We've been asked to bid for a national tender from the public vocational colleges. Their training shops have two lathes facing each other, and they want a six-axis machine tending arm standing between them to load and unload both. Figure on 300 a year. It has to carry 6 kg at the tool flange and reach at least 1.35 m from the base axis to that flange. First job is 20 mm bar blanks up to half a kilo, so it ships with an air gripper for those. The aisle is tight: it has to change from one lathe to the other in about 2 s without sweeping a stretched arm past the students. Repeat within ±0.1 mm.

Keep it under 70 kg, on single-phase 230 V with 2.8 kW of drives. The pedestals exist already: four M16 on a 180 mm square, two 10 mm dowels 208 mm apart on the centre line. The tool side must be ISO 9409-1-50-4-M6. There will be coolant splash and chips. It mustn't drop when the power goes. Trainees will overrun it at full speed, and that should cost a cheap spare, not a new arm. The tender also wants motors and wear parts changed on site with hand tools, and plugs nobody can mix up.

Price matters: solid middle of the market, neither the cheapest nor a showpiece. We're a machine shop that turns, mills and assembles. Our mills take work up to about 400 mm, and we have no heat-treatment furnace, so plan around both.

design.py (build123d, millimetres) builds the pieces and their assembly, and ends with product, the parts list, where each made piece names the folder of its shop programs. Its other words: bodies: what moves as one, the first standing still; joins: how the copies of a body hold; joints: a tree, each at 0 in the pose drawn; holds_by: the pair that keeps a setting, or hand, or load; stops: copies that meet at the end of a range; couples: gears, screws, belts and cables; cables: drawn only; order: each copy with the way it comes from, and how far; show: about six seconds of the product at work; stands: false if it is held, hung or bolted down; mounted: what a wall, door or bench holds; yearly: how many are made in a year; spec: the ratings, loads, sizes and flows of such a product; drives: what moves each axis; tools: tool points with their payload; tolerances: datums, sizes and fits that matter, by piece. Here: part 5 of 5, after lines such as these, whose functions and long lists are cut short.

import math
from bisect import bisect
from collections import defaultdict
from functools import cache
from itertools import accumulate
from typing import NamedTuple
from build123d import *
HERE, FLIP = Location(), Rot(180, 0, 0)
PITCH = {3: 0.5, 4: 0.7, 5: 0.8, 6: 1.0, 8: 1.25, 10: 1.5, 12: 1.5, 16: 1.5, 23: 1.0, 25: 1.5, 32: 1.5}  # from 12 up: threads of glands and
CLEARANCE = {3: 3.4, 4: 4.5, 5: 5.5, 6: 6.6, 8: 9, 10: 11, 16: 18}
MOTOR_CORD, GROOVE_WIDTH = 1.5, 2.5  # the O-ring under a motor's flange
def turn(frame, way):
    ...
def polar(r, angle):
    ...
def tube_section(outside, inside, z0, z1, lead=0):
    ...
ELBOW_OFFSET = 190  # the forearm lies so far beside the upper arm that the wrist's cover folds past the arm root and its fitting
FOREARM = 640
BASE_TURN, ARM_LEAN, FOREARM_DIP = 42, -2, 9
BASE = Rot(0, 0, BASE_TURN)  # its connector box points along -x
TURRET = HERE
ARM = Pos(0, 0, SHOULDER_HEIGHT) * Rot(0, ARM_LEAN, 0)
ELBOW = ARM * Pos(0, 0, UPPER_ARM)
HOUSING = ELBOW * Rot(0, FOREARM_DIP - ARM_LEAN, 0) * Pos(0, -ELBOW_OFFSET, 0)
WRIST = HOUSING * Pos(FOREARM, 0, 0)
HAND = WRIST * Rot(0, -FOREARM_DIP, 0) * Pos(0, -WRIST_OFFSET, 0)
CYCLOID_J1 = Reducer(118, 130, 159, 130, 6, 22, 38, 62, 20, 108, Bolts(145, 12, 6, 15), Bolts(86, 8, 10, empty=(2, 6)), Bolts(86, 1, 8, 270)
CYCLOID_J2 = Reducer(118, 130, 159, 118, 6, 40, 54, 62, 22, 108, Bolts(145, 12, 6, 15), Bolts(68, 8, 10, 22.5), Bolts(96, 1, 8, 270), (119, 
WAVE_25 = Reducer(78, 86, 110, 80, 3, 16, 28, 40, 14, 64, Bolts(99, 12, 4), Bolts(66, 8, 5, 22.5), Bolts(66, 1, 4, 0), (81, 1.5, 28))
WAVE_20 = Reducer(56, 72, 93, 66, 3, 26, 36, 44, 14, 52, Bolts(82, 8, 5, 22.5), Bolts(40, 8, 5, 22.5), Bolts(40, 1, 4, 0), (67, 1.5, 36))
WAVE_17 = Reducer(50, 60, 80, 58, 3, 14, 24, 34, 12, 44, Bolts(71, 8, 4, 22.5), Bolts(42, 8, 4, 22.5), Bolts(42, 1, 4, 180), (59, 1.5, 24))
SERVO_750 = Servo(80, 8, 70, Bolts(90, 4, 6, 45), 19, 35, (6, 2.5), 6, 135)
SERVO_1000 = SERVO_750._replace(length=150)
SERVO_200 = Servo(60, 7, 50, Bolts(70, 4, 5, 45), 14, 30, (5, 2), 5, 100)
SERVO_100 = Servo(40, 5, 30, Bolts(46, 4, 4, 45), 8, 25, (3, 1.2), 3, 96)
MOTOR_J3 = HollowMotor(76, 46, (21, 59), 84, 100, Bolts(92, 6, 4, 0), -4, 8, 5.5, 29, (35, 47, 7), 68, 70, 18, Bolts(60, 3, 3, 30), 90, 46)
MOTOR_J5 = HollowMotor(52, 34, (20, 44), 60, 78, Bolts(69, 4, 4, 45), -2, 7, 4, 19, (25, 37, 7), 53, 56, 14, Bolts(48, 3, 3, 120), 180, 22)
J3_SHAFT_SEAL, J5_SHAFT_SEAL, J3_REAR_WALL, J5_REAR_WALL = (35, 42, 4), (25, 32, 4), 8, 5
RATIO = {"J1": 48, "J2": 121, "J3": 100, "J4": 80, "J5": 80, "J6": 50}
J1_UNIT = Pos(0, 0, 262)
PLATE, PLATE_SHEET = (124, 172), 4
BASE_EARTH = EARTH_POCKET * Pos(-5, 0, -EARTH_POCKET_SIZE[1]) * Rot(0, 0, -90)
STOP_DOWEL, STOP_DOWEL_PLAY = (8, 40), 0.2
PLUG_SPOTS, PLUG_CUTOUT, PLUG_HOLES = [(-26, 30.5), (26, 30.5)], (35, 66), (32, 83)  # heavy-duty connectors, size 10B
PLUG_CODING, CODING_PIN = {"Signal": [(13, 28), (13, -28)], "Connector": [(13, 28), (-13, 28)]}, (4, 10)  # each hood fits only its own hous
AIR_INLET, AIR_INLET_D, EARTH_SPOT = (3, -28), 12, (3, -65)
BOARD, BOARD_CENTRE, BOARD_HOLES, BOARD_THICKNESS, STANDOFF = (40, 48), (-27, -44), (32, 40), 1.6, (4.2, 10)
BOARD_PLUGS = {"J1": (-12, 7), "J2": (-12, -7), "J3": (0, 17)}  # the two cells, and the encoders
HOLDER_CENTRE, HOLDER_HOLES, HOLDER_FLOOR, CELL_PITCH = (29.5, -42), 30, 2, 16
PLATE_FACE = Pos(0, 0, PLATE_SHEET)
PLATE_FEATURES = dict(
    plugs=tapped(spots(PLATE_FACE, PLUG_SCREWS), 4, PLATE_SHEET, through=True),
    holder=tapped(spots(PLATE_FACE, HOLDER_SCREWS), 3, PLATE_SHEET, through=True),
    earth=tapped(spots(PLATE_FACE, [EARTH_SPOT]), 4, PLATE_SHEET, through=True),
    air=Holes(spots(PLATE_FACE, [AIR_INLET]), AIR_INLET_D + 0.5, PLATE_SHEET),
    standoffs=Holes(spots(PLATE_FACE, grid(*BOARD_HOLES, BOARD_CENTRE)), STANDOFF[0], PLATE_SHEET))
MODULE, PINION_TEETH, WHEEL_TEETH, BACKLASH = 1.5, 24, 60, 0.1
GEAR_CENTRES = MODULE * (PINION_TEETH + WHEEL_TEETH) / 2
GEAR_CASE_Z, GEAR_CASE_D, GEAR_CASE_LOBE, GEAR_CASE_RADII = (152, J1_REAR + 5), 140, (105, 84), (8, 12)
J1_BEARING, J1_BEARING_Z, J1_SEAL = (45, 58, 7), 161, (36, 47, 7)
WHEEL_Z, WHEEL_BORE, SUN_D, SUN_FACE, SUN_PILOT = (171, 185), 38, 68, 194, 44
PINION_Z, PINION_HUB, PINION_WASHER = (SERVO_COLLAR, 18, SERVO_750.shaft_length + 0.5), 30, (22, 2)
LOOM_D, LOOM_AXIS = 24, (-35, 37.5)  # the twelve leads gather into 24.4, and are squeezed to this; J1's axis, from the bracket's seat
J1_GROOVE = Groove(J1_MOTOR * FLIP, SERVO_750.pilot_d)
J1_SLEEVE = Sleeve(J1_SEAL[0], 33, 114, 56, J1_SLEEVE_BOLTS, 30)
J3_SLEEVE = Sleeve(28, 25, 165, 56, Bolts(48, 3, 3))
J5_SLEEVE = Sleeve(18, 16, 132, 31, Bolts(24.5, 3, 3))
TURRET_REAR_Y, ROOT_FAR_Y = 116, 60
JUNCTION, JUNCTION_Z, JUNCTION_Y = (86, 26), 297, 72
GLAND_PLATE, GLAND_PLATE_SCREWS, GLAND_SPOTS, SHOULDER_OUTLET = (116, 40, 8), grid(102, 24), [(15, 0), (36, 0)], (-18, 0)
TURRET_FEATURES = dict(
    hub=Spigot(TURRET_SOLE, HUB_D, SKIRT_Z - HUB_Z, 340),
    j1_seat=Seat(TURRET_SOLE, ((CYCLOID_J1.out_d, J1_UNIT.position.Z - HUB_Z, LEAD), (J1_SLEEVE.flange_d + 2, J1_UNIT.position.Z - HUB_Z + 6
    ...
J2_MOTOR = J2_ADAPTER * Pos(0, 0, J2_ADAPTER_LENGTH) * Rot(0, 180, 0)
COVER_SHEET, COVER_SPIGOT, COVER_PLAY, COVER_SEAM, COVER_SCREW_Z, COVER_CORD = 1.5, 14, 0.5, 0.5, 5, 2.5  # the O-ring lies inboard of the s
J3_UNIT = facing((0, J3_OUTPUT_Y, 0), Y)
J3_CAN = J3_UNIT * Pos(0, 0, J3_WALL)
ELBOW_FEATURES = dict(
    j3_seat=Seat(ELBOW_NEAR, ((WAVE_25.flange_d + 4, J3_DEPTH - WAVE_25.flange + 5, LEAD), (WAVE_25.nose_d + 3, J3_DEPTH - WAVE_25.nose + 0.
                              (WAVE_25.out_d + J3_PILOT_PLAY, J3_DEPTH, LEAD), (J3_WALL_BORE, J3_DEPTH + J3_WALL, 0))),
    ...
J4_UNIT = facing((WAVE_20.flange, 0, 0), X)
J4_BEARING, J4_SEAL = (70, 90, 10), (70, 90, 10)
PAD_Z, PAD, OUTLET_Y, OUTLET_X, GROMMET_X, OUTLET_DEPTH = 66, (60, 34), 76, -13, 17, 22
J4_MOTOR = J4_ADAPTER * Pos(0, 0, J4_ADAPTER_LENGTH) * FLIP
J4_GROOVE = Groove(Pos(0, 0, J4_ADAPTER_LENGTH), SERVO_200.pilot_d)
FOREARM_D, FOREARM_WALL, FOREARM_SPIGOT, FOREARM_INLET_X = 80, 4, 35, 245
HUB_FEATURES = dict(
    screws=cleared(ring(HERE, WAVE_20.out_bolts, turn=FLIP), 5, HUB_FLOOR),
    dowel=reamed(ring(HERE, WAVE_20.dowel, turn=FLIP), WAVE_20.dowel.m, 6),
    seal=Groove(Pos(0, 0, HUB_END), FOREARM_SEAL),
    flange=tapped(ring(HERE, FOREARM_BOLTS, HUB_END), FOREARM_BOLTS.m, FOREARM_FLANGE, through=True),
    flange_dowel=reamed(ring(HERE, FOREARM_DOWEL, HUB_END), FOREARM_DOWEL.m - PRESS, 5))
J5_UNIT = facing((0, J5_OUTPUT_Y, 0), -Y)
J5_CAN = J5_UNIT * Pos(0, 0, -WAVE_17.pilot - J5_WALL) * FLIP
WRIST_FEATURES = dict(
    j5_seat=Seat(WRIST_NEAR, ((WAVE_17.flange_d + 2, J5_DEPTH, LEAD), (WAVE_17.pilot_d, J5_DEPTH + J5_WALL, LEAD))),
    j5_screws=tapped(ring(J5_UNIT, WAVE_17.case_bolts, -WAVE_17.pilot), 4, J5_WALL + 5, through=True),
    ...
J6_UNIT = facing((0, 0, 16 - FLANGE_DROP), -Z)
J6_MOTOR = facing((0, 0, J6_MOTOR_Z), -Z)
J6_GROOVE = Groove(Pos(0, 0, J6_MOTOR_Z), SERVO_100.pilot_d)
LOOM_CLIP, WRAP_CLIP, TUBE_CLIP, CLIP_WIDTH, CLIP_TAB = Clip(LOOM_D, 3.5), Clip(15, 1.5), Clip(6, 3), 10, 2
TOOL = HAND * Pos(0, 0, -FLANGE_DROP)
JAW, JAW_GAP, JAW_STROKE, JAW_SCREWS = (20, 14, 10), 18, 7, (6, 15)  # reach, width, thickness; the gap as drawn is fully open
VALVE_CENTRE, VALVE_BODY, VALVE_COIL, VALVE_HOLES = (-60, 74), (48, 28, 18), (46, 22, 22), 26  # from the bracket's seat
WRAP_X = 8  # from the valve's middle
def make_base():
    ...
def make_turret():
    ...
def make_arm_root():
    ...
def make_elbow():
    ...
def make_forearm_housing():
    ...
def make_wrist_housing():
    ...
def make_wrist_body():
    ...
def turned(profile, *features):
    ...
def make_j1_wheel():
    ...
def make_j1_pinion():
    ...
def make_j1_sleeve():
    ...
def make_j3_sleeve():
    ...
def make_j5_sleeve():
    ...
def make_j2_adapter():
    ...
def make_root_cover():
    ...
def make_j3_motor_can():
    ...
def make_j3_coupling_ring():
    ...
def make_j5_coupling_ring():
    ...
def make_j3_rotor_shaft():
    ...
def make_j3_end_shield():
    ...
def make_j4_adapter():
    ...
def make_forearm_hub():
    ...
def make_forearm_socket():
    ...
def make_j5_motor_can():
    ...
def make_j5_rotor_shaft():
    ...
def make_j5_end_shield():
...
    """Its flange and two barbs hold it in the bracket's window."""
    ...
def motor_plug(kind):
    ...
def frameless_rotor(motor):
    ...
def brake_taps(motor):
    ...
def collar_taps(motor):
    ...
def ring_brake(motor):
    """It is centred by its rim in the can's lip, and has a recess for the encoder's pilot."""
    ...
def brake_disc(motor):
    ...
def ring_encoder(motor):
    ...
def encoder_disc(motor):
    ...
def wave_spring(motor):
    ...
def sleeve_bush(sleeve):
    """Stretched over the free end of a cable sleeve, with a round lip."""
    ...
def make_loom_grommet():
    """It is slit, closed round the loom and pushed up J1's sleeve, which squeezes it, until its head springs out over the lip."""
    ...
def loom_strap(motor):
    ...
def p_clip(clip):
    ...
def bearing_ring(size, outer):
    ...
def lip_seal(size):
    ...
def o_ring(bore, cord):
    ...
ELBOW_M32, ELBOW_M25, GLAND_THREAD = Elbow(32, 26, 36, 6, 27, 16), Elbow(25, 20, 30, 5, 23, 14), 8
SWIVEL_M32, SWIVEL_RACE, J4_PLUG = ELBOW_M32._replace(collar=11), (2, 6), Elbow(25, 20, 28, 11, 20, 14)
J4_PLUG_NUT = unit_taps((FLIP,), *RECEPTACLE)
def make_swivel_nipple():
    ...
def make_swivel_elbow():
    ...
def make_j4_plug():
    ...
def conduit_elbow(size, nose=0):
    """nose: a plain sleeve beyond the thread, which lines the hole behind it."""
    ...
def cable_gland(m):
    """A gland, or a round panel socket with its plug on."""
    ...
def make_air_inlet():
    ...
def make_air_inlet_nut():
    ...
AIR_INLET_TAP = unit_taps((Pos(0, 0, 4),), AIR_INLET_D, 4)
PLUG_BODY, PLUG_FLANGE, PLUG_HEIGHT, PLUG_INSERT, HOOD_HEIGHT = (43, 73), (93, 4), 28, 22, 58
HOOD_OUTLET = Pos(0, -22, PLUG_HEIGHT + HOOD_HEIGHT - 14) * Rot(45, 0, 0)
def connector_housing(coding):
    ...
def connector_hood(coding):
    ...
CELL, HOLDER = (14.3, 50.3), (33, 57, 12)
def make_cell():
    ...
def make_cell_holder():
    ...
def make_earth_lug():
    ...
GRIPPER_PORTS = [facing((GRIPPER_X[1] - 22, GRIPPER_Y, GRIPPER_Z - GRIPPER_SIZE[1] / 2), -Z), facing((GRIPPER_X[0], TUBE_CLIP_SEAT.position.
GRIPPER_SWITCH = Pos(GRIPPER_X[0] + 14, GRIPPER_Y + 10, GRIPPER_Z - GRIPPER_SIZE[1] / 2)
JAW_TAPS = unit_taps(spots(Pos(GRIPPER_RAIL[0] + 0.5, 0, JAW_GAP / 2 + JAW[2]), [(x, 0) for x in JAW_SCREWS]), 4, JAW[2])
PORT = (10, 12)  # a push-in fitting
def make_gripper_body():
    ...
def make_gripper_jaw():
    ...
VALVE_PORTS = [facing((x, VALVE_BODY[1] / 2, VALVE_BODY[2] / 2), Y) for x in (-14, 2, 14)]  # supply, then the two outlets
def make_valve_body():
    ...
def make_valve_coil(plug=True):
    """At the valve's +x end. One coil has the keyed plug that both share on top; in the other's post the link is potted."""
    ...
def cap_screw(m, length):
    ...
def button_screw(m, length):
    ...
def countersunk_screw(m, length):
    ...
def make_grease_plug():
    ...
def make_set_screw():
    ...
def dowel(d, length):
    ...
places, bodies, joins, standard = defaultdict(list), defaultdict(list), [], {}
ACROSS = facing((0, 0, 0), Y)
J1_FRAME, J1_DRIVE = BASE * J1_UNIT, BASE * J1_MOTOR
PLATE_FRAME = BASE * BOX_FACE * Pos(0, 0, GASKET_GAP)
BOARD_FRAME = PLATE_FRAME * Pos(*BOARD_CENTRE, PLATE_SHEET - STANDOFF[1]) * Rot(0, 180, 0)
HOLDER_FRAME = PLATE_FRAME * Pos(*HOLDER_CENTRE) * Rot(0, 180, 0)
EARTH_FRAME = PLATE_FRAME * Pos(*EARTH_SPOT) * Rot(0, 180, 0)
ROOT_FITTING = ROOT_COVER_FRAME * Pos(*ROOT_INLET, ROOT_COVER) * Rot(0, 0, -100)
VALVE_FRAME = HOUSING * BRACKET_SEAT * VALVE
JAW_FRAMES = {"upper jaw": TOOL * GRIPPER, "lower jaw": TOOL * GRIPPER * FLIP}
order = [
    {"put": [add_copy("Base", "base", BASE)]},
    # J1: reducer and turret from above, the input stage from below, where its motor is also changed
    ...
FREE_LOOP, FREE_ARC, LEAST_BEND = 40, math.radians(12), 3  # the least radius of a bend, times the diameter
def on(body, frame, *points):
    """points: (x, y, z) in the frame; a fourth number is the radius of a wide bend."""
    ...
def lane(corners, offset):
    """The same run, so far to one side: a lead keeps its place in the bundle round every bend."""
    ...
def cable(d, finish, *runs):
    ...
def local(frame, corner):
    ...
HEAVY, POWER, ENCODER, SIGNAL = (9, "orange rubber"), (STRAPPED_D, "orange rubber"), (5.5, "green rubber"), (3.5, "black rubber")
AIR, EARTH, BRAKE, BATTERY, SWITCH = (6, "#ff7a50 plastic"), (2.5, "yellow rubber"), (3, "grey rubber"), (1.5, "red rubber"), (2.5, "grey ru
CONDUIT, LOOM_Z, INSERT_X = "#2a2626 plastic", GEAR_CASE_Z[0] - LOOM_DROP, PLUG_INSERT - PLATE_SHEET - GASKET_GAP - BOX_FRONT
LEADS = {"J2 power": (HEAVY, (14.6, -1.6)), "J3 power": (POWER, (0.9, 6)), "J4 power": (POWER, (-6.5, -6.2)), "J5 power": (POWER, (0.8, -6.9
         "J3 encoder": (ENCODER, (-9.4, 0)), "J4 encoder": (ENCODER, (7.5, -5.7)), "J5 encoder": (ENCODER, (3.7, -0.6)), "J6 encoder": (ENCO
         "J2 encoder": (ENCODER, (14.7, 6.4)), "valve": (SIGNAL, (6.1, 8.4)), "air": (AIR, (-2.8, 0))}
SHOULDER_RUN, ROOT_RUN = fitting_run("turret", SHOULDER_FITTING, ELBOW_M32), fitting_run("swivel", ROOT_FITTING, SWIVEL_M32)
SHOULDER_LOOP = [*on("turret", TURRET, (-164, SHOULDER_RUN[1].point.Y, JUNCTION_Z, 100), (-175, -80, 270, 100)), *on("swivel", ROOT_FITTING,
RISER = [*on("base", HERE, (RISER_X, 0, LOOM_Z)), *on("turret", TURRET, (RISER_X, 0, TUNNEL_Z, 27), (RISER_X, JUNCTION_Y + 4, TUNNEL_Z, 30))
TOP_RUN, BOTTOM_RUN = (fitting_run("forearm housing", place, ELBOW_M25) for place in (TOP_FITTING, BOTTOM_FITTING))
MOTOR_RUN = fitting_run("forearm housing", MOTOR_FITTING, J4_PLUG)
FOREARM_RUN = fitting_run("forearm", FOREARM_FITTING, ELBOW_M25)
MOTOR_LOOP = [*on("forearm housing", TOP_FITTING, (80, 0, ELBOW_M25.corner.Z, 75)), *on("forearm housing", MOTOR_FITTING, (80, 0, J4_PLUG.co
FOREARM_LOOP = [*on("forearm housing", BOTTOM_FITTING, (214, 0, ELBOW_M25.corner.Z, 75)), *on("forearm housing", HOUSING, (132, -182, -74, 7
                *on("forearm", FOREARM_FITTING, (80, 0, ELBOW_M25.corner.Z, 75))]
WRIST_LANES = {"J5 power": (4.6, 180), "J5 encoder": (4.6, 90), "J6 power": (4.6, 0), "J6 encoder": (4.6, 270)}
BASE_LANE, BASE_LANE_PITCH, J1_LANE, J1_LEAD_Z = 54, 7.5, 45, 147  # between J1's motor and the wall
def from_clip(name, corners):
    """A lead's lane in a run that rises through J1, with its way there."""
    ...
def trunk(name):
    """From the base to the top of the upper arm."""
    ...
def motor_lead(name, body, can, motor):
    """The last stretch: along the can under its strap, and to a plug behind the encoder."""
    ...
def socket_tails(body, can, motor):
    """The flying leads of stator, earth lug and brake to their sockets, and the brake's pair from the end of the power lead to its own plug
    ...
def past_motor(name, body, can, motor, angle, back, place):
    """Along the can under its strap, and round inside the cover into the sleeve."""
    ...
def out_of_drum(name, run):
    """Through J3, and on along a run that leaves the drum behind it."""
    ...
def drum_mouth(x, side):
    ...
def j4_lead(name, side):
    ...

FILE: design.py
def to_wrist(name):
    inside = on("forearm", HOUSING, (FOREARM_INLET_X, 0, 0, 25), (FOREARM - 140, 0, 0))
    return out_of_drum(name, lane([*drum_mouth(-OUTLET_X, -1), BOTTOM_RUN[1], *FOREARM_LOOP, FOREARM_RUN[1], *inside], turn(HOUSING, Vector(*polar(*WRIST_LANES[name])))))


def j6_end(kind, side):
    """Beside J6's motor, and round its corner into a plug."""
    return on("wrist", HAND * J6_MOTOR * j6_plug_seat(kind), *((side * (J6_PLUG[0] / 2 + out), 0, J6_PLUG[1] / 2) for out in (LEAST_BEND * POWER[0], 0)))


def j6_brake_pair():
    """From the end of the power lead to the brake's own plug."""
    back, z = -J6_PLUG[0] / 2, J6_PLUG[1] - BRAKE[0] / 2
    power, brake = (HAND * J6_MOTOR * j6_plug_seat(kind) for kind in ("power", "brake"))
    return [*on("wrist", power, (back, -4.5, z), (back - 13, -4.5, z)), *on("wrist", brake, (back - 13, 5.5, z), (back, 2.5, z))]


def j6_lead(kind, side, angle, z):
    """Through J5's sleeve, and round J6's motor to its plug."""
    name, can, end = f"J6 {kind}", WRIST * J5_CAN, j6_end(kind, side)
    corner = local(HAND, end[0])
    run = on("wrist", HAND, (0, 29, z), (corner.X, 12, (z + corner.Z) / 2))
    return [*to_wrist(name), *past_motor(name, "forearm", can, MOTOR_J5, angle, MOTOR_J5.end + 27, local(can, run[0])), *run, *end]


def j2_lead(name, section):
    """To its socket in the gland plate, and on to the motor."""
    plug, (x, _) = (J2_MOTOR * Pos(servo_plug(SERVO_1000, section)[0])).position, GLAND_SPOTS[section]
    return [*from_clip(name, RISER),
            *on("turret", TURRET, (x, TURRET_REAR_Y - 10, JUNCTION_Z), (x, TURRET_REAR_Y + 40, JUNCTION_Z), (0, plug.Y, JUNCTION_Z), (0, plug.Y, plug.Z))]


def j1_lead(section):
    """In a loop beside the motor, and back to its plug behind the window."""
    (plug, size), side = servo_plug(SERVO_750, section), 2 * section - 1
    x, z, aside = -GEAR_CENTRES - plug.Y + size[1] / 2, GEAR_CASE_Z[0] + plug.Z - 3, side * J1_LANE
    return on("base", BASE, (INSERT_X, 30 * side, J1_LEAD_Z), (INSERT_X + 9, 30 * side, J1_LEAD_Z), (x, aside, J1_LEAD_Z), (-50, aside, J1_LEAD_Z), (-50, aside, z), (x, aside, z),
              (x, side * size[0] / 2, z))


def board_lead(plug, rise=16):
    x, y = BOARD_PLUGS[plug]
    return on("base", BOARD_FRAME, (x, y, BOARD_THICKNESS), (x, y, rise))


# The two tubes and the switch's lead run in a black wrap from a clip on the valve's bracket to one on the gripper's. Between the clips they are 1.14 m long:
# the way to the wrist takes 0.75 m, and a whole turn round the wrist 0.34 m. The controller keeps J4 and J6 together within that turn each way.
VALVE_TOP, WRAP_START = VALVE_BODY[1] / 2 + PORT[1], 12
FOREARM_PLANE = Pos(0, -ELBOW_OFFSET, 0)
HOSE = [*on("forearm housing", VALVE_FRAME, (WRAP_X, VALVE_TOP + WRAP_START, WRAP_CLIP.radius), (WRAP_X, VALVE_TOP + 61, WRAP_CLIP.radius, 45)),
        *on("forearm housing", FOREARM_PLANE, (164, 0, 1336, 230)), *on("forearm", FOREARM_PLANE, (463, -140, 1070, 280)),
        *on("flange", FOREARM_PLANE, (433, -260, 778, 50), (482, -220, 758))]
COIL_PLUG = (VALVE_BODY[0] / 2 + VALVE_COIL[0] - 7, 24, (VALVE_BODY[2] - VALVE_COIL[2]) / 2)  # its back
COIL_OUTLET, SWITCH_LANE = (VALVE_BODY[0] / 2 + 10, 31), 5


def hose_lane(across, before=0):
    return lane(HOSE, turn(VALVE_FRAME, Vector(across, 0, before)))


def coil_lead(side, y=0):
    x, height, back = COIL_PLUG
    return on("forearm housing", VALVE_FRAME, (side * x, height + y, back - 18), (side * x, height + y, back))


def work_tube(k):
    """From one of the valve's outlets to one of the gripper's ports."""
    run, port = hose_lane((-3.2, 3.2)[k]), TOOL * GRIPPER_PORTS[k]
    start = on("forearm housing", VALVE_FRAME * VALVE_PORTS[k + 1], (0, 0, PORT[1]), (0, 0, PORT[1] + 3))
    sag = on("flange", FOREARM_PLANE, ((562, -160, 724, 100), (515, -194, 744, 19))[k])
    return [*start, *run[:-1], *sag, *on("flange", port, (0, 0, PORT[1] + (62, 48)[k], (50, 32)[k]), (0, 0, PORT[1]))]


def through_gland(name, x):
    return out_of_drum(name, drum_mouth(GROMMET_X + x, 1))


def floor_cable(spot):
    outlet = PLATE_FRAME * PLATE_FACE * Pos(*spot) * HOOD_OUTLET
    return [*on("base", outlet, (0, 0, 26), (0, 0, 26 + 127, 90)), *on("base", BASE, (-480, -spot[0], 8))]


SUPPLY_PORT = local(HOUSING, on("", VALVE_FRAME * VALVE_PORTS[0], (0, 0, PORT[1]))[0])

cables = [
    # conduits, the wrap, and what comes from the cabinet
    cable(31, CONDUIT, SHOULDER_RUN[2:], SHOULDER_LOOP, ROOT_RUN[2:]),
    cable(25, CONDUIT, TOP_RUN[2:], MOTOR_LOOP, MOTOR_RUN[2:]),
    cable(25, CONDUIT, BOTTOM_RUN[2:], FOREARM_LOOP, FOREARM_RUN[2:]),
    cable(WRAP_CLIP.bore, "black rubber", HOSE),
    *(cable(16, "#303a30 rubber", floor_cable(spot)) for spot in PLUG_SPOTS),
    cable(*AIR, on("base", PLATE_FRAME * PLATE_FEATURES["air"].places[0], (0, 0, 18), (0, 0, 60, 35)), on("base", BASE, (-270, -AIR_INLET[0], 3, 35), (-480, -AIR_INLET[0], 3))),
    # in the base
    cable(*HEAVY, j1_lead(0)),
    cable(*ENCODER, j1_lead(1)),
    cable(*EARTH, on("base", EARTH_FRAME, (0, 12, 2), (0, 21, 2), (8, 21, 34), (8, 64, 34), (8, 64, PLUG_INSERT - PLATE_SHEET))),
    cable(*EARTH, on("base", BASE * BASE_EARTH, (0, 12, 2), (0, 21, 2), (0, 21, -24)), on("base", BASE, (-126, -54, 36), (-126, -54, 96), (-126, -18, 96), (-126, -18, 125), (INSERT_X, -18, 125))),
    *(cable(*BATTERY, on("base", HOLDER_FRAME, (side * CELL_PITCH / 2, HOLDER[1] / 2 - 1.5, HOLDER[2]), (side * CELL_PITCH / 2, HOLDER[1] / 2 - 1.5, 26 + 2 * side)), board_lead(plug, 21 + 2 * side)[::-1])
      for side, plug in ((1, "J1"), (-1, "J2"))),
    cable(*BATTERY, board_lead("J3", 25), on("base", BASE, (INSERT_X + 11, 26, 111), (INSERT_X, 26, 111))),
    # through the joints
    cable(*HEAVY, j2_lead("J2 power", 0)),
    cable(*ENCODER, j2_lead("J2 encoder", 1)),
    *(cable(*LEADS[name][0], trunk(name), motor_lead(name, "upper arm", ELBOW * J3_CAN, MOTOR_J3)) for name in ("J3 power", "J3 encoder")),
    *socket_tails("upper arm", ELBOW * J3_CAN, MOTOR_J3),
    cable(*POWER, j4_lead("J4 power", 1)),
    cable(*ENCODER, j4_lead("J4 encoder", -1)),
    *(cable(*LEADS[name][0], to_wrist(name), motor_lead(name, "forearm", WRIST * J5_CAN, MOTOR_J5)) for name in ("J5 power", "J5 encoder")),
    *socket_tails("forearm", WRIST * J5_CAN, MOTOR_J5),
    cable(*POWER, j6_lead("power", -1, -5, -3.2)),
    cable(*BRAKE, j6_brake_pair()),
    cable(*ENCODER, j6_lead("encoder", 1, 9, 3)),
    # valve and gripper
    cable(*AIR, through_gland("air", -1.8), on("forearm housing", HOUSING, (GROMMET_X - 1.8, OUTLET_Y, SUPPLY_PORT.Z + 22), (SUPPLY_PORT.X, SUPPLY_PORT.Y, SUPPLY_PORT.Z + 22), tuple(SUPPLY_PORT))),
    cable(*SIGNAL, through_gland("valve", 3), on("forearm housing", HOUSING, (GROMMET_X + 3, OUTLET_Y, 120)), coil_lead(1, -8)),
    cable(*SWITCH, coil_lead(1, 2)[::-1], coil_lead(-1, 2)),
    cable(*SWITCH, on("forearm housing", VALVE_FRAME * Pos(0, COIL_OUTLET[1], WRAP_CLIP.radius + SWITCH_LANE), (COIL_OUTLET[0], 0, 0), (WRAP_X, 0, 0)), hose_lane(0, SWITCH_LANE)[1:-1],
          on("flange", FOREARM_PLANE, (512, -192, 746, 12)), on("flange", TOOL * GRIPPER_SWITCH, (-60, 0, -2, 20), (-10, 0, -2))),
    *(cable(*AIR, work_tube(k)) for k in (0, 1)),
]


def copies(piece, shape):
    return [place * shape for place in places[piece]]


if __name__ == "__main__":
    assembly = Compound(children=[
        *copies("Base", make_base()),  # Base
        *copies("J1 reducer case", reducer_case(CYCLOID_J1, (104, 5), J1_REAR_TAPS, J1_PIN_HOLES)),  # J1 reducer case
        *copies("J1 reducer carrier", make_j1_reducer_carrier()),  # J1 reducer carrier
        *copies("J1 reducer input", make_j1_reducer_input()),  # J1 reducer input
        *copies("Stop block", make_stop_block()),  # Stop block
        *copies("J1 sleeve", make_j1_sleeve()),  # J1 sleeve
        *copies("J1 sleeve bush", sleeve_bush(J1_SLEEVE)),  # J1 sleeve bush
        *copies("Loom grommet", make_loom_grommet()),  # Loom grommet
        *copies("Face O-ring 39", o_ring(J1_SLEEVE_SEAL.ring_bore, MOTOR_CORD)),  # Face O-ring 39
        *copies("Face O-ring 9", o_ring(TURRET_FEATURES["grease_seal"].ring_bore, MOTOR_CORD)),  # Face O-ring 9
        *copies("Turret", make_turret()),  # Turret
        *copies("J1 stop dog", make_j1_stop_dog()),  # J1 stop dog
        *copies("J2 stop dog", make_j2_stop_dog()),  # J2 stop dog
        *copies("J1 wheel", make_j1_wheel()),  # J1 wheel
        *copies("J1 O-ring", o_ring(*CYCLOID_J1.o_ring[:2])),  # J1 O-ring
        *copies("J1 bearing outer ring", bearing_ring(J1_BEARING, outer=True)),  # J1 bearing outer ring
        *copies("J1 bearing inner ring", bearing_ring(J1_BEARING, outer=False)),  # J1 bearing inner ring
        *copies("J1 gear case", make_j1_gear_case()),  # J1 gear case
        *copies("J1 lip seal", lip_seal(J1_SEAL)),  # J1 lip seal
        *copies("Grease plug", make_grease_plug()),  # Grease plug
        *copies("Motor O-ring 73", o_ring(J1_GROOVE.ring_bore, MOTOR_CORD)),  # Motor O-ring 73
        *copies("J1 motor", servo_stator(SERVO_750)),  # J1 motor
        *copies("J1 brake", servo_brake(SERVO_750)),  # J1 brake
        *copies("J1 encoder", servo_encoder(SERVO_750)),  # J1 encoder
        *copies("J1 motor rotor", servo_rotor(SERVO_750)),  # J1 motor rotor
        *copies("J1 pinion", make_j1_pinion()),  # J1 pinion
        *copies("Pinion washer", turned(tube_section(PINION_WASHER[0], CLEARANCE[6], 0, PINION_WASHER[1]))),  # Pinion washer
        *copies("Loom bracket", make_loom_bracket()),  # Loom bracket
        *copies("Loom clip", p_clip(LOOM_CLIP)),  # Loom clip
        *copies("J2 reducer case", reducer_case(CYCLOID_J2)),  # J2 reducer case
        *copies("J2 reducer carrier", make_j2_reducer_carrier()),  # J2 reducer carrier
        *copies("J2 O-ring", o_ring(*CYCLOID_J2.o_ring[:2])),  # J2 O-ring
        *copies("J2 adapter", make_j2_adapter()),  # J2 adapter
        *copies("J2 motor", servo_stator(SERVO_1000)),  # J2 motor
        *copies("J2 brake", servo_brake(SERVO_1000)),  # J2 brake
        *copies("J2 encoder", servo_encoder(SERVO_1000)),  # J2 encoder
        *copies("J2 motor rotor", servo_rotor(SERVO_1000)),  # J2 motor rotor
        *copies("J2 input gear", make_j2_input_gear()),  # J2 input gear
        *copies("Gland gasket", make_gland_gasket()),  # Gland gasket
        *copies("Gland plate", make_gland_plate()),  # Gland plate
        *copies("Conduit elbow M32", conduit_elbow(ELBOW_M32)),  # Conduit elbow M32
        *copies("J2 power socket", cable_gland(16)),  # J2 power socket
        *copies("J2 encoder socket", cable_gland(12)),  # J2 encoder socket
        *copies("Arm root", make_arm_root()),  # Arm root
        *copies("Stop buffer", make_stop_buffer()),  # Stop buffer
        *copies("Upper tube", make_upper_tube()),  # Upper tube
        *copies("Elbow", make_elbow()),  # Elbow
        *copies("Root gasket", make_root_gasket()),  # Root gasket
        *copies("Root cover", make_root_cover()),  # Root cover
        *copies("Swivel nipple", make_swivel_nipple()),  # Swivel nipple
        *copies("Swivel elbow", make_swivel_elbow()),  # Swivel elbow
        *copies("J3 circular spline", make_j3_circular_spline()),  # J3 circular spline
        *copies("J3 flexspline", make_j3_flexspline()),  # J3 flexspline
        *copies("J3 wave generator", make_j3_wave_generator()),  # J3 wave generator
        *copies("J3 shaft seal", lip_seal(J3_SHAFT_SEAL)),  # J3 shaft seal
        *copies("J3 sleeve", make_j3_sleeve()),  # J3 sleeve
        *copies("J3 O-ring", o_ring(*WAVE_25.o_ring[:2])),  # J3 O-ring
        *copies("Forearm housing", make_forearm_housing()),  # Forearm housing
        *copies("J3 rotor shaft", make_j3_rotor_shaft()),  # J3 rotor shaft
        *copies("J3 magnet ring", frameless_rotor(MOTOR_J3)),  # J3 magnet ring
        *copies("J3 bearing outer ring", bearing_ring(MOTOR_J3.bearing, outer=True)),  # J3 bearing outer ring
        *copies("J3 bearing inner ring", bearing_ring(MOTOR_J3.bearing, outer=False)),  # J3 bearing inner ring
        *copies("J3 motor can", make_j3_motor_can()),  # J3 motor can
        *copies("J3 stator", frameless_stator(MOTOR_J3)),  # J3 stator
        *copies("J3 wave spring", wave_spring(MOTOR_J3)),  # J3 wave spring
        *copies("J3 end shield", make_j3_end_shield()),  # J3 end shield
        *copies("J3 coupling ring", make_j3_coupling_ring()),  # J3 coupling ring
        *copies("J3 socket bracket", make_j3_socket_bracket()),  # J3 socket bracket
        *copies("Lead grommet", make_lead_grommet()),  # Lead grommet
        *copies("Power socket", motor_socket("Power")),  # Power socket
        *copies("Power plug", motor_plug("Power")),  # Power plug
        *copies("Brake socket", motor_socket("Brake")),  # Brake socket
        *copies("Brake plug", motor_plug("Brake")),  # Brake plug
        *copies("J3 brake", ring_brake(MOTOR_J3)),  # J3 brake
        *copies("J3 brake disc", brake_disc(MOTOR_J3)),  # J3 brake disc
        *copies("J3 encoder", ring_encoder(MOTOR_J3)),  # J3 encoder
        *copies("J3 encoder disc", encoder_disc(MOTOR_J3)),  # J3 encoder disc
        *copies("J3 sleeve bush", sleeve_bush(J3_SLEEVE)),  # J3 sleeve bush
        *copies("J3 loom strap", loom_strap(MOTOR_J3)),  # J3 loom strap
        *copies("Spigot O-ring 121", o_ring(ELBOW_FEATURES["seal"].ring_bore, COVER_CORD)),  # Spigot O-ring 121
        *copies("Elbow cover", make_elbow_cover()),  # Elbow cover
        *copies("J4 circular spline", reducer_case(WAVE_20)),  # J4 circular spline
        *copies("J4 flexspline", flexspline(WAVE_20, 0, 1, output_taps(WAVE_20))),  # J4 flexspline
        *copies("J4 O-ring", o_ring(*WAVE_20.o_ring[:2])),  # J4 O-ring
        *copies("J4 adapter", make_j4_adapter()),  # J4 adapter
        *copies("Motor O-ring 53", o_ring(J4_GROOVE.ring_bore, MOTOR_CORD)),  # Motor O-ring 53
        *copies("J4 motor", servo_stator(SERVO_200, plugs=False)),  # J4 motor
        *copies("J4 brake", servo_brake(SERVO_200)),  # J4 brake
        *copies("J4 encoder", make_j4_encoder()),  # J4 encoder
        *copies("J4 plug", make_j4_plug()),  # J4 plug
        *copies("J4 motor rotor", servo_rotor(SERVO_200)),  # J4 motor rotor
        *copies("J4 wave generator", keyed_generator(SERVO_200, WAVE_20, 16, J4_GENERATOR_END)),  # J4 wave generator
        *copies("J4 bearing outer ring", bearing_ring(J4_BEARING, outer=True)),  # J4 bearing outer ring
        *copies("J4 bearing inner ring", bearing_ring(J4_BEARING, outer=False)),  # J4 bearing inner ring
        *copies("J4 lip seal", lip_seal(J4_SEAL)),  # J4 lip seal
        *copies("Forearm hub", make_forearm_hub()),  # Forearm hub
        *copies("Face O-ring 73", o_ring(HUB_FEATURES["seal"].ring_bore, MOTOR_CORD)),  # Face O-ring 73
        *copies("Forearm tube", make_forearm_tube()),  # Forearm tube
        *copies("Forearm socket", make_forearm_socket()),  # Forearm socket
        *copies("Forearm saddle", make_forearm_saddle()),  # Forearm saddle
        *copies("Wrist housing", make_wrist_housing()),  # Wrist housing
        *copies("Conduit elbow M25", conduit_elbow(ELBOW_M25)),  # Conduit elbow M25
        *copies("Forearm elbow fitting", conduit_elbow(ELBOW_M25, FOREARM_WALL + 2)),  # Forearm elbow fitting
        *copies("Gland M16", cable_gland(16)),  # Gland M16
        *copies("J5 circular spline", make_j5_circular_spline()),  # J5 circular spline
        *copies("J5 flexspline", make_j5_flexspline()),  # J5 flexspline
        *copies("J5 wave generator", make_j5_wave_generator()),  # J5 wave generator
        *copies("J5 shaft seal", lip_seal(J5_SHAFT_SEAL)),  # J5 shaft seal
        *copies("J5 O-ring", o_ring(*WAVE_17.o_ring[:2])),  # J5 O-ring
        *copies("J5 rotor shaft", make_j5_rotor_shaft()),  # J5 rotor shaft
        *copies("J5 magnet ring", frameless_rotor(MOTOR_J5)),  # J5 magnet ring
        *copies("J5 bearing outer ring", bearing_ring(MOTOR_J5.bearing, outer=True)),  # J5 bearing outer ring
        *copies("J5 bearing inner ring", bearing_ring(MOTOR_J5.bearing, outer=False)),  # J5 bearing inner ring
        *copies("J5 motor can", make_j5_motor_can()),  # J5 motor can
        *copies("J5 stator", frameless_stator(MOTOR_J5)),  # J5 stator
        *copies("J5 wave spring", wave_spring(MOTOR_J5)),  # J5 wave spring
        *copies("J5 end shield", make_j5_end_shield()),  # J5 end shield
        *copies("J5 coupling ring", make_j5_coupling_ring()),  # J5 coupling ring
        *copies("J5 socket bracket", make_j5_socket_bracket()),  # J5 socket bracket
        *copies("J5 brake", ring_brake(MOTOR_J5)),  # J5 brake
        *copies("J5 brake disc", brake_disc(MOTOR_J5)),  # J5 brake disc
        *copies("J5 encoder", ring_encoder(MOTOR_J5)),  # J5 encoder
        *copies("J5 encoder disc", encoder_disc(MOTOR_J5)),  # J5 encoder disc
        *copies("J5 sleeve bush", sleeve_bush(J5_SLEEVE)),  # J5 sleeve bush
        *copies("J5 loom strap", loom_strap(MOTOR_J5)),  # J5 loom strap
        *copies("Spigot O-ring 91", o_ring(WRIST_FEATURES["seal"].ring_bore, COVER_CORD)),  # Spigot O-ring 91
        *copies("Wrist cover", make_wrist_cover()),  # Wrist cover
        *copies("J5 sleeve", make_j5_sleeve()),  # J5 sleeve
        *copies("Wrist body", make_wrist_body()),  # Wrist body
        *copies("J6 housing", make_j6_housing()),  # J6 housing
        *copies("Motor O-ring 33", o_ring(J6_GROOVE.ring_bore, MOTOR_CORD)),  # Motor O-ring 33
        *copies("J6 motor", servo_stator(SERVO_100, plugs=False)),  # J6 motor
        *copies("J6 brake", with_sockets(servo_brake(SERVO_100), "power", "brake")),  # J6 brake
        *copies("J6 encoder", with_sockets(servo_encoder(SERVO_100, plugs=False), "encoder")),  # J6 encoder
        *copies("J6 power plug", j6_plug("power")),  # J6 power plug
        *copies("J6 brake plug", j6_plug("brake")),  # J6 brake plug
        *copies("J6 encoder plug", j6_plug("encoder")),  # J6 encoder plug
        *copies("J6 motor rotor", servo_rotor(SERVO_100)),  # J6 motor rotor
        *copies("J6 wave generator", keyed_generator(SERVO_100, WAVE_17, 14, J6_GENERATOR_END)),  # J6 wave generator
        *copies("J6 circular spline", reducer_case(WAVE_17)),  # J6 circular spline
        *copies("J6 flexspline", flexspline(WAVE_17, 0, 1, output_taps(WAVE_17))),  # J6 flexspline
        *copies("J6 O-ring", o_ring(*WAVE_17.o_ring[:2])),  # J6 O-ring
        *copies("Tool flange", make_tool_flange()),  # Tool flange
        *copies("J6 cap", make_j6_cap()),  # J6 cap
        *copies("Wrist gasket", make_wrist_gasket()),  # Wrist gasket
        *copies("Wrist lid", make_wrist_lid()),  # Wrist lid
        *copies("Connector gasket", make_connector_gasket()),  # Connector gasket
        *copies("Connector plate", make_connector_plate()),  # Connector plate
        *copies("Standoff", turned(tube_section(STANDOFF[0], 3, 0, STANDOFF[1]))),  # Standoff
        *copies("Battery board", make_battery_board()),  # Battery board
        *copies("Cell holder", make_cell_holder()),  # Cell holder
        *copies("Cell", make_cell()),  # Cell
        *copies("Earth lug", make_earth_lug()),  # Earth lug
        *copies("Air inlet", make_air_inlet()),  # Air inlet
        *copies("Air inlet nut", make_air_inlet_nut()),  # Air inlet nut
        *copies("Connector housing", connector_housing(PLUG_CODING["Connector"])),  # Connector housing
        *copies("Signal housing", connector_housing(PLUG_CODING["Signal"])),  # Signal housing
        *copies("Connector hood", connector_hood(PLUG_CODING["Connector"])),  # Connector hood
        *copies("Signal hood", connector_hood(PLUG_CODING["Signal"])),  # Signal hood
        *copies("Floor gasket", make_floor_gasket()),  # Floor gasket
        *copies("Floor plate", make_floor_plate()),  # Floor plate
        *copies("Gripper bracket", make_gripper_bracket()),  # Gripper bracket
        *copies("Gripper body", make_gripper_body()),  # Gripper body
        *copies("Gripper jaw", make_gripper_jaw()),  # Gripper jaw
        *copies("Finger", make_finger()),  # Finger
        *copies("Tube clip", p_clip(TUBE_CLIP)),  # Tube clip
        *copies("Valve bracket", make_valve_bracket()),  # Valve bracket
        *copies("Valve body", make_valve_body()),  # Valve body
        *copies("Valve coil", make_valve_coil()),  # Valve coil
        *copies("Linked valve coil", make_valve_coil(plug=False)),  # Linked valve coil
        *copies("Wrap clip", p_clip(WRAP_CLIP)),  # Wrap clip
        *copies("Button screw M3x6", button_screw(3, 6)),  # Button screw M3x6
        *copies("Button screw M3x8", button_screw(3, 8)),  # Button screw M3x8
        *copies("Button screw M3x20", button_screw(3, 20)),  # Button screw M3x20
        *copies("Button screw M4x8", button_screw(4, 8)),  # Button screw M4x8
        *copies("Button screw M4x16", button_screw(4, 16)),  # Button screw M4x16
        *copies("Countersunk screw M4x10", countersunk_screw(4, 10)),  # Countersunk screw M4x10
        *copies("Countersunk screw M5x12", countersunk_screw(5, 12)),  # Countersunk screw M5x12
        *copies("Dowel 4x10", dowel(4, 10)),  # Dowel 4x10
        *copies("Dowel 6x12", dowel(6, 12)),  # Dowel 6x12
        *copies("Dowel 8x20", dowel(8, 20)),  # Dowel 8x20
        *copies("Dowel 8x40", dowel(*STOP_DOWEL)),  # Dowel 8x40
        *copies("Set screw M3x4", make_set_screw()),  # Set screw M3x4
        *copies("Screw M3x6", cap_screw(3, 6)),  # Screw M3x6
        *copies("Screw M3x10", cap_screw(3, 10)),  # Screw M3x10
        *copies("Screw M3x16", cap_screw(3, 16)),  # Screw M3x16
        *copies("Screw M3x20", cap_screw(3, 20)),  # Screw M3x20
        *copies("Screw M4x5", cap_screw(4, 5)),  # Screw M4x5
        *copies("Screw M4x6", cap_screw(4, 6)),  # Screw M4x6
        *copies("Screw M4x8", cap_screw(4, 8)),  # Screw M4x8
        *copies("Screw M4x10", cap_screw(4, 10)),  # Screw M4x10
        *copies("Screw M4x12", cap_screw(4, 12)),  # Screw M4x12
        *copies("Screw M4x16", cap_screw(4, 16)),  # Screw M4x16
        *copies("Screw M4x20", cap_screw(4, 20)),  # Screw M4x20
        *copies("Screw M4x25", cap_screw(4, 25)),  # Screw M4x25
        *copies("Screw M5x10", cap_screw(5, 10)),  # Screw M5x10
        *copies("Screw M5x16", cap_screw(5, 16)),  # Screw M5x16
        *copies("Screw M5x20", cap_screw(5, 20)),  # Screw M5x20
        *copies("Screw M5x30", cap_screw(5, 30)),  # Screw M5x30
        *copies("Screw M5x40", cap_screw(5, 40)),  # Screw M5x40
        *copies("Screw M6x16", cap_screw(6, 16)),  # Screw M6x16
        *copies("Screw M6x20", cap_screw(6, 20)),  # Screw M6x20
        *copies("Screw M6x30", cap_screw(6, 30)),  # Screw M6x30
        *copies("Screw M6x35", cap_screw(6, 35)),  # Screw M6x35
        *copies("Screw M6x40", cap_screw(6, 40)),  # Screw M6x40
        *copies("Screw M6x45", cap_screw(6, 45)),  # Screw M6x45
        *copies("Screw M10x30", cap_screw(10, 30)),  # Screw M10x30
        *copies("Screw M10x60", cap_screw(10, 60)),  # Screw M10x60
    ])


# ================================================================== the product
RED, BLACK, SILVER = "#b81c30 paint", "black paint", "aluminium"
CAST, BAR, SHEET = "aluminium A356", "aluminium 6061-T6", "steel DC01"


def made(material, finish, *names):
    return {name: {"folder": name.lower().replace(" ", "_"), "material": material, "finish": finish} for name in names}


def threads(*taps):
    return [{"male": holes.kind == "stud", "d": holes.d, "pitch": PITCH[holes.d], "from": list(place.position), "to": list((place * Pos(0, 0, -holes.depth)).position)} for holes in taps for place in holes.places]


def bought(name, material, finish, grams, *taps, male=None):
    listed = threads(*taps) + ([{"male": True, "d": male, "pitch": PITCH[male], "from": [0, 0, 0], "to": [0, 0, -GLAND_THREAD]}] if male else [])
    return {"bought": name, "material": material, "finish": finish, "grams": grams, **({"threads": listed} if listed else {})}


def steel_unit(name, grams, *taps):
    return bought(name, "steel", "steel", grams, *taps)


def servo_pieces(axis, servo, watts, grams, finish=BLACK, *taps, plugs=()):
    name = f"AC servo motor {watts} W 220 V 3000 rpm, {servo.square} square, with shaft seal, 24 V brake and 17-bit multi-turn encoder" + (", and its three latching crimp plugs" if plugs else "" if taps else ", whose power and encoder plugs differ in size")
    return {f"{axis} motor": bought(name, "steel", finish, round(0.48 * grams)), f"{axis} brake": bought(name, "steel", finish, round(0.22 * grams)),
            f"{axis} encoder": bought(name, "aluminium", "black plastic", round(0.08 * grams), *taps), f"{axis} motor rotor": steel_unit(name, round(0.22 * grams), servo_end(servo)),
            **{f"{axis} {kind} plug": bought(name, "PBT", "black plastic", 4) for kind in plugs}}


def wave_pieces(axis, unit, size, grams, case=(), output=(), hollow=False):
    name = f"strain wave reducer size {size}, {RATIO[axis]}:1, with crossed roller bearing" + hollow * ", sealed, with a hollow input shaft on its own bearings"
    return {f"{axis} circular spline": steel_unit(name, round(0.55 * grams), *case), f"{axis} flexspline": steel_unit(name, round(0.3 * grams), output_taps(unit), *output),
            f"{axis} wave generator": steel_unit(name, round(0.15 * grams)), **o_ring_piece(axis, unit),
            **({f"{axis} shaft seal": bought(name, "rubber FKM", "black rubber", 3)} if hollow else {})}


def o_ring_piece(axis, unit):
    return {f"{axis} O-ring": {"bought": "ORING {}x{}".format(*unit.o_ring), "material": "rubber NBR", "finish": "black rubber"}}


def bearing_pieces(axis, name, grams):
    return {f"{axis} bearing outer ring": steel_unit(name, round(0.65 * grams)), f"{axis} bearing inner ring": steel_unit(name, round(0.35 * grams))}

def hollow_motor_pieces(axis, motor, watts, torque, grams):
    frameless = f"frameless servo motor {watts} W 220 V 3000 rpm, {motor.stator_d} mm"
    brake, encoder = f"spring-applied hollow brake 24 V {torque} N m", f"hollow-shaft multi-turn absolute encoder 17-bit 5 V, {motor.brake_d} mm"
    return {f"{axis} stator": bought(frameless, "steel", "copper", grams[0]), f"{axis} magnet ring": bought(frameless, "steel", "nickel", grams[1]),
            f"{axis} brake": bought(brake, "steel", "blackened steel", grams[2], brake_taps(motor)), f"{axis} brake disc": steel_unit(brake, grams[3]),
            f"{axis} encoder": bought(encoder, "PBT", "green plastic", grams[4]), f"{axis} encoder disc": steel_unit(encoder, grams[5], collar_taps(motor)),
            f"{axis} wave spring": bought(f"wave spring washer for a {motor.bearing[1]} mm bearing bore, 3 mm free height", "spring steel", "blackened steel", 1),
            f"{axis} sleeve bush": bought(f"end bush for a {motor.bore - 1} mm tube", "TPU", "black rubber", 2),
            f"{axis} loom strap": {**bought("heat-stabilised cable tie 7.6 x 370", "PA6", "black plastic", 3), "flexible": True}}


J1_REDUCER = f"hollow cycloidal reducer, 159 mm, {RATIO['J1']}:1, with angular-contact bearings"
J2_REDUCER = f"cycloidal reducer, 159 mm, {RATIO['J2']}:1, with angular-contact bearings and input gear"
CONNECTORS = {"Connector": "heavy-duty power connector 10B, 42 poles 250 V 10 A, pins in the housing, coded, with locking levers",
              "Signal": "heavy-duty signal connector 10B, 42 poles 250 V 10 A, sockets in the housing, coded, with locking levers"}
MOTOR_CONNECTORS = {"Power": "latching keyed crimp connector, 4.14 pitch, 4 poles 600 V 9 A, with snap-in panel socket",  # as Mini-Universal MATE-N-LOK
                    "Brake": "latching keyed crimp connector, 4.14 pitch, 2 poles 600 V 9 A, with snap-in panel socket"}
SWIVEL_NAME = "rotary conduit elbow M32, sealed, on a ball race, with a lined bore, nickel-plated"
GRIPPER_NAME = "double-acting pneumatic parallel gripper, bore 25, stroke 14, with a closing spring that grips with at least 20 N, and reed switch"
VALVE_NAME = "5/2 double solenoid valve 24 V 2.5 W, with one keyed plug for both coils, 6 mm push-in ports and exhaust silencers"
SCREW_FINISH = {"Screw M4x12": "zinc steel", "Countersunk screw M4x10": "zinc steel", "Countersunk screw M5x12": RED}  # those in the castings' necks are touched up with paint
pieces = {
    **made(CAST, BLACK, "Base"),
    **made(CAST, RED, "Turret", "Arm root", "Elbow", "Forearm housing", "Wrist housing", "Wrist body"),
    **made(BAR, RED, "Forearm socket", "J6 housing", "J6 cap"),
    **made("aluminium 3003-H14", RED, "Elbow cover", "Wrist cover"),
    **made("aluminium 5052-H32", RED, "Wrist lid"),
    **made(BAR, SILVER, "Upper tube", "Forearm tube", "Forearm hub", "J1 gear case", "J2 adapter", "J3 motor can", "J5 motor can", "J3 end shield", "J5 end shield",
           "J1 sleeve", "J3 sleeve", "J5 sleeve", "Gland plate", "Gripper bracket"),
    **made(BAR, "black anodised aluminium", "J4 adapter", "Forearm saddle"),
    **made(BAR, "#4a1016 paint", "Root cover"),
    **made("alloy steel 42CrMo4", "steel", "J1 wheel", "J1 pinion", "J3 rotor shaft", "J5 rotor shaft"),
    **made("alloy steel 42CrMo4", "blackened steel", "Tool flange", "Stop block", "J1 stop dog", "J2 stop dog"),
    **made("phosphor bronze", "bronze", "J3 coupling ring", "J5 coupling ring"),
    **made(SHEET, "zinc steel", "J3 socket bracket", "J5 socket bracket"),
    **made("acetal (POM)", "black plastic", "Stop buffer"),
    **made("steel C45", "nickel", "Finger"),
    **made(SHEET, BLACK, "Floor plate", "Connector plate"),
    **made("structural steel S355", "zinc steel", "Valve bracket", "Loom bracket"),
    **made("rubber NBR", "black rubber", "Floor gasket", "Connector gasket", "Gland gasket", "Root gasket", "Wrist gasket"),
    **made("FR4", "green", "Battery board"),
    **servo_pieces("J1", SERVO_750, 750, 2900),
    **servo_pieces("J2", SERVO_1000, 1000, 3400, SILVER),
    **servo_pieces("J4", SERVO_200, 200, 1150, BLACK, J4_RECEPTACLE),
    **servo_pieces("J6", SERVO_100, 100, 620, plugs=J6_PLUGS),
    "J1 reducer case": steel_unit(J1_REDUCER, 2200, J1_REAR_TAPS), "J1 reducer carrier": steel_unit(J1_REDUCER, 2700, J1_SLEEVE_TAPS), "J1 reducer input": steel_unit(J1_REDUCER, 650, SUN_TAPS),
    "J2 reducer case": steel_unit(J2_REDUCER, 2100), "J2 reducer carrier": steel_unit(J2_REDUCER, 3700, output_taps(CYCLOID_J2)), "J2 input gear": steel_unit(J2_REDUCER, 200),
    **o_ring_piece("J1", CYCLOID_J1), **o_ring_piece("J2", CYCLOID_J2),
    **wave_pieces("J3", WAVE_25, "25, high-torque", 1560, case=[J3_SLEEVE_TAPS], hollow=True),  # it bears 140 N m on average and 204 at starts and stops
    **wave_pieces("J4", WAVE_20, "20, high-torque", 980),  # it bears 96 N m at starts and stops
    **wave_pieces("J5", WAVE_17, "17, high-torque", 700, output=[J5_SLEEVE_TAPS], hollow=True),  # it bears 56 N m at starts and stops
    **wave_pieces("J6", WAVE_17, 17, 620),
    **hollow_motor_pieces("J3", MOTOR_J3, 600, 2, (790, 185, 290, 40, 45, 20)),
    **hollow_motor_pieces("J5", MOTOR_J5, 150, 0.6, (250, 65, 140, 20, 25, 10)),
    **bearing_pieces("J1", "ball bearing 6809, 45 x 58 x 7", 40), **bearing_pieces("J3", "ball bearing 6807-2Z, 35 x 47 x 7", 30),
    **bearing_pieces("J4", "ball bearing 6814-2RS, 70 x 90 x 10", 135), **bearing_pieces("J5", "ball bearing 6805-2Z, 25 x 37 x 7", 22),
    "J1 lip seal": bought("lip seal 36 x 47 x 7", "rubber FKM", "black rubber", 8), "J4 lip seal": bought("lip seal 70 x 90 x 10", "rubber FKM", "black rubber", 30),
    **{f"{kind} O-ring {groove.ring_bore}": {"bought": f"ORING {groove.ring_bore}x{MOTOR_CORD}", "material": "rubber NBR", "finish": "black rubber"}
       for kind, grooves in (("Motor", (J1_GROOVE, J4_GROOVE, J6_GROOVE)), ("Face", (J1_SLEEVE_SEAL, TURRET_FEATURES["grease_seal"], HUB_FEATURES["seal"]))) for groove in grooves},
    **{f"Spigot O-ring {neck.ring_bore}": {"bought": f"ORING {neck.ring_bore}x{neck.cord}", "material": "rubber NBR", "finish": "black rubber"}
       for neck in (ELBOW_FEATURES["seal"], WRIST_FEATURES["seal"])},
    "Lead grommet": bought("grommet for an 8 mm hole, bore 6", "silicone", "black rubber", 1),
    **{f"{kind} {part}": bought(unit, "PA6 V0", "white plastic", 2) for kind, unit in MOTOR_CONNECTORS.items() for part in ("socket", "plug")},
    "J4 plug": bought("keyed angled hybrid plug M23 with conduit adapter, crimp contacts: 3 and earth 630 V 15 A, 2 for the brake, 6 screened", "zinc", "nickel", 110, J4_PLUG_NUT),
    "J1 sleeve bush": bought(f"end bush for a {J1_SLEEVE.outside} mm tube", "TPU", "black rubber", 3),
    "Loom grommet": bought(f"slit strain-relief grommet for a {J1_SLEEVE.lip} mm hole, bore {LOOM_D}", "rubber NBR", "black rubber", 10),
    **{piece: bought(f"rubber-lined P-clip {clip.bore} mm, DIN 3016", "steel", "black rubber", grams)
       for piece, clip, grams in (("Loom clip", LOOM_CLIP, 16), ("Wrap clip", WRAP_CLIP, 5), ("Tube clip", TUBE_CLIP, 4))},
    "Set screw M3x4": {"bought": "ISO4026 M3x4"},
    "Pinion washer": bought("large washer ISO 7094 M6", "steel", "zinc steel", 5),
    "Grease plug": {"bought": "ISO4026 M8x10"}, "Standoff": {"bought": "STANDOFF M3x10"}, "Cell": {"bought": "CELL AA", "finish": "blue plastic"},  # 3.6 V lithium thionyl chloride
    "Cell holder": bought("battery holder for two AA cells, with spring clips and a lead for each", "PP", "black plastic", 10),
    "Earth lug": bought("ring terminal M4, 2.5 mm2", "copper", "tin", 1),
    "Air inlet": bought("push-in bulkhead fitting M12, 6 mm tube", "brass", "nickel", 14, male=AIR_INLET_D), "Air inlet nut": bought("lock nut M12 x 1.5", "brass", "nickel", 3, AIR_INLET_TAP),
    **{f"{name} {part}": bought(unit, "aluminium", "#b4b4b4 paint", grams) for name, unit in CONNECTORS.items() for part, grams in (("housing", 240), ("hood", 260))},
    "Conduit elbow M32": bought("swivel conduit elbow M32 with cable clamp, nickel-plated", "zinc", "nickel", 160, male=32),
    "Swivel nipple": bought(SWIVEL_NAME, "brass", "nickel", 50, male=32), "Swivel elbow": bought(SWIVEL_NAME, "zinc", "nickel", 130),
    "Conduit elbow M25": bought("swivel conduit elbow M25 with cable clamp, nickel-plated", "zinc", "nickel", 95, male=25),
    "Forearm elbow fitting": bought("swivel conduit elbow M25 with cable clamp and lining sleeve, polyamide", "PA6", "black plastic", 24, male=25),
    "J2 power socket": bought("keyed round panel socket with its plug, M16 mount, 6 poles 250 V 20 A", "brass", "nickel", 30, male=16),
    "J2 encoder socket": bought("keyed round panel socket with its plug, M12 mount, 8 poles 30 V 2 A, screened", "brass", "nickel", 18, male=12),
    "Gland M16": {"bought": "GLAND M16"},  # it has a seal with two holes, for the air tube and the valve's lead
    "Gripper body": bought(GRIPPER_NAME, "aluminium", SILVER, 390), "Gripper jaw": steel_unit(GRIPPER_NAME, 30, JAW_TAPS),
    "Valve body": bought(VALVE_NAME, "aluminium", SILVER, 80), "Valve coil": bought(VALVE_NAME, "PA6", "black plastic", 55),
    "Linked valve coil": bought(VALVE_NAME, "PA6", "black plastic", 50),
    **{piece: {"bought": name, "finish": SCREW_FINISH.get(piece, "blackened steel" if "crew" in piece else "steel")} for piece, name in standard.items()},
}


def hinge(name, on, moves, place, travel=None):
    return {"name": name, "type": "hinge", "on": on, "moves": moves, "at": list(place.position), "axis": list(Plane(place).z_dir), **({"range": travel} if travel else {})}


def either_way(swing, pose):
    return [-swing - pose, swing - pose]


def geared(axis, follower, ratio, *between):
    return {"follows": follower, "drive": axis, "ratio": ratio, "between": list(between), "unit": True}


def drive(axis, rated, peak, speed, stator="motor", rotor="motor rotor"):
    return {"joint": axis, "by": [f"{axis} {stator}-1", f"{axis} {rotor}-1"], "rated": rated, "peak": peak, "speed": speed, "brake": True}


ELBOW_POSE = 90 + FOREARM_DIP - ARM_LEAN  # from the stretched arm; at 180 the forearm is folded beside the upper arm

product = {
    "name": "Six-axis lathe-tending arm",
    "yearly": 300,
    "pieces": pieces,
    "bodies": dict(bodies),
    "joins": joins,
    "tolerances": {"together": [["Stop block", "Base"], ["J2 stop dog", "Turret"]]},  # the holes for each stop's two dowels
    "joints": [
        hinge("J1", "base", "turret", J1_UNIT, either_way(170, -BASE_TURN)),
        hinge("J2", "turret", "upper arm", ARM * ACROSS * Pos(0, 0, ROOT_FAR_Y), either_way(90, ARM_LEAN)),
        hinge("J3", "upper arm", "forearm housing", ELBOW * J3_UNIT, either_way(180, ELBOW_POSE - 180)),
        hinge("J4", "forearm housing", "forearm", HOUSING * J4_UNIT, either_way(180, 0)),
        hinge("J5", "forearm", "wrist", WRIST * J5_UNIT * FLIP, either_way(115, 90 - FOREARM_DIP)),
        hinge("J6", "wrist", "flange", HAND * J6_UNIT, either_way(360, 0)),
        hinge("J1 wheel", "base", "J1 wheel", BASE * Pos(0, 0, SUN_FACE)),
        hinge("J1 rotor", "base", "J1 rotor", J1_DRIVE),
        hinge("J2 rotor", "turret", "J2 rotor", J2_MOTOR * FLIP),
        hinge("J3 rotor", "upper arm", "J3 rotor", ELBOW * J3_CAN),
        hinge("J4 rotor", "forearm housing", "J4 rotor", HOUSING * J4_MOTOR),
        hinge("J5 rotor", "forearm", "J5 rotor", WRIST * J5_CAN),
        hinge("J6 rotor", "wrist", "J6 rotor", HAND * J6_MOTOR),
        {**hinge("swivel", "upper arm", "swivel", ROOT_FITTING * Pos(0, 0, sum(SWIVEL_RACE) / 2) * FLIP), "holds_by": "load"},  # the conduit turns it
        *({**hinge(body, "flange", body, frame * FLIP, [0, JAW_STROKE]), "type": "slide"} for body, frame in JAW_FRAMES.items()),
    ],
    "stops": [{"joint": body, "at": end, "between": [f"Gripper jaw-{k}", "Gripper body-1"]} for k, body in enumerate(JAW_FRAMES, 1) for end in (0, JAW_STROKE)],
    "couples": [
        geared("J1", "J1 wheel", RATIO["J1"], "J1 reducer input-1", "J1 reducer carrier-1"),
        {"follows": "J1 rotor", "drive": "J1 wheel", "ratio": -WHEEL_TEETH / PINION_TEETH, "between": ["J1 pinion-1", "J1 wheel-1"]},
        geared("J2", "J2 rotor", RATIO["J2"], "J2 input gear-1", "J2 reducer carrier-1"),
        geared("J3", "J3 rotor", RATIO["J3"] + 1, "J3 wave generator-1", "J3 circular spline-1"),  # the flexspline stands and the case turns
        *(geared(axis, f"{axis} rotor", -RATIO[axis], f"{axis} wave generator-1", f"{axis} flexspline-1") for axis in ("J4", "J5", "J6")),
    ],
    "drives": [  # rated: the motor's torque times the ratio, at 70 to 80%; peak: within three times that, and within what the reducer bears
        # At J3 and J5 two lip seals and the shielded bearings drag first: (1.91 - 0.22) x 101 x 0.71 = 121 N m, and (0.477 - 0.12) x 80 x 0.71 = 20.3.
        drive("J1", 230, 600, 150), drive("J2", 300, 800, 148), drive("J3", 115, 200, 180, "stator", "magnet ring"),
        drive("J4", 35, 90, 225), drive("J5", 20, 50, 225, "stator", "magnet ring"), drive("J6", 11, 30, 360),
        *({"joint": body, "by": ["Gripper body-1", f"Gripper jaw-{k}"], "rated": 65, "peak": 65, "speed": 100, "brake": False}
          for k, body in enumerate(JAW_FRAMES, 1)),  # one piston moves both jaws together
    ],
    # The payload is the arm's, at its flange. The small gripper drawn is rated for blanks of 0.6 kg: two vees of 90 degrees at 65 N hold an oily bar
    # (friction 0.15) with 28 N, twice what it needs at 2 g. Heavier work takes a larger gripper on the same flange.
    "tools": [{"on": "Tool flange-1", "at": list(TOOL.position), "payload_kg": 6}],
    # Supply, all from the cabinet, which stands apart and whose stop button opens the drives' contactor and the brakes' supply:
    #   six servo amplifiers on 230 V, 3 kVA, behind a 16 A breaker: power connector, then one screened lead to each motor
    #     rated and peak currents: J1 4.5 and 13 A, J2 6 and 18 A, in cores of 1 mm2 and on two contacts a phase; J3 4 and 7 A (at its reducer's peak), in 0.75 mm2;
    #     J4 1.7 and 5 A, J5 1.4 and 4 A, J6 1 and 3 A, in 0.5 mm2
    #   24 V, fused 3 A: power connector, then a pair of 0.25 mm2 in each motor's lead to its brake (0.5 A at most), switched by its amplifier
    #   5 V 1 A from the amplifiers: signal connector, then one screened lead to each encoder
    #   3.6 V from two lithium cells: battery board, which limits each to 36 mA and blocks charging, then the signal connector and a pair in each encoder's lead
    #   24 V, fused 0.5 A, from the I/O module: signal connector, then one lead to the valve's two coils and the gripper's reed switch
    #   protective earth: power connector, then a lug in the base and one on the connector plate; a core of each motor's lead goes to the motor's frame,
    #     at J3 and J5 to a lug on the bare can, and earths the link through its screws and its masked seat
    #   air, 6 bar: bulkhead fitting, then the valve and the gripper
    # Each lead is drawn through the sleeves and fittings with its crimped contacts bare and staggered, no thicker than itself; they then latch into its keyed plug,
    #   and come out again with the extractor. At J3, J5 and J6 the brake has a plug of its own, apart from the phases; at J4, a chamber of the hybrid plug.
    "cables": cables,
    "order": order,
    "show": [
        {"move": {"J1": -25, "J2": 34, "J3": -12, "J5": -22, "J6": 180}, "seconds": 1.3},
        {"move": {"upper jaw": JAW_STROKE, "lower jaw": JAW_STROKE}, "seconds": 0.4},
        {"move": {"J1": 60, "J2": -20, "J3": 2, "J5": -20, "J6": 90, "swivel": 25}, "seconds": 1.2},
        {"move": {"J1": 150, "J2": 24, "J3": -28, "J4": 90, "J5": -45, "J6": 0, "swivel": 0}, "seconds": 1.3},
        {"move": {"upper jaw": 0, "lower jaw": 0}, "seconds": 0.4},
        {"move": {"J1": 0, "J2": 0, "J3": 0, "J4": 0, "J5": 0, "J6": 0}, "seconds": 1.6},
    ],
    "stands": False,
    "mounted": ["Base-1"],  # by four M16 anchors and two dowels, which belong to the floor
    "spec": {"grams": 58000, "volts": 230, "watts": 2800, "mates": [["Tool flange-1", "PCD 50"]]},
}
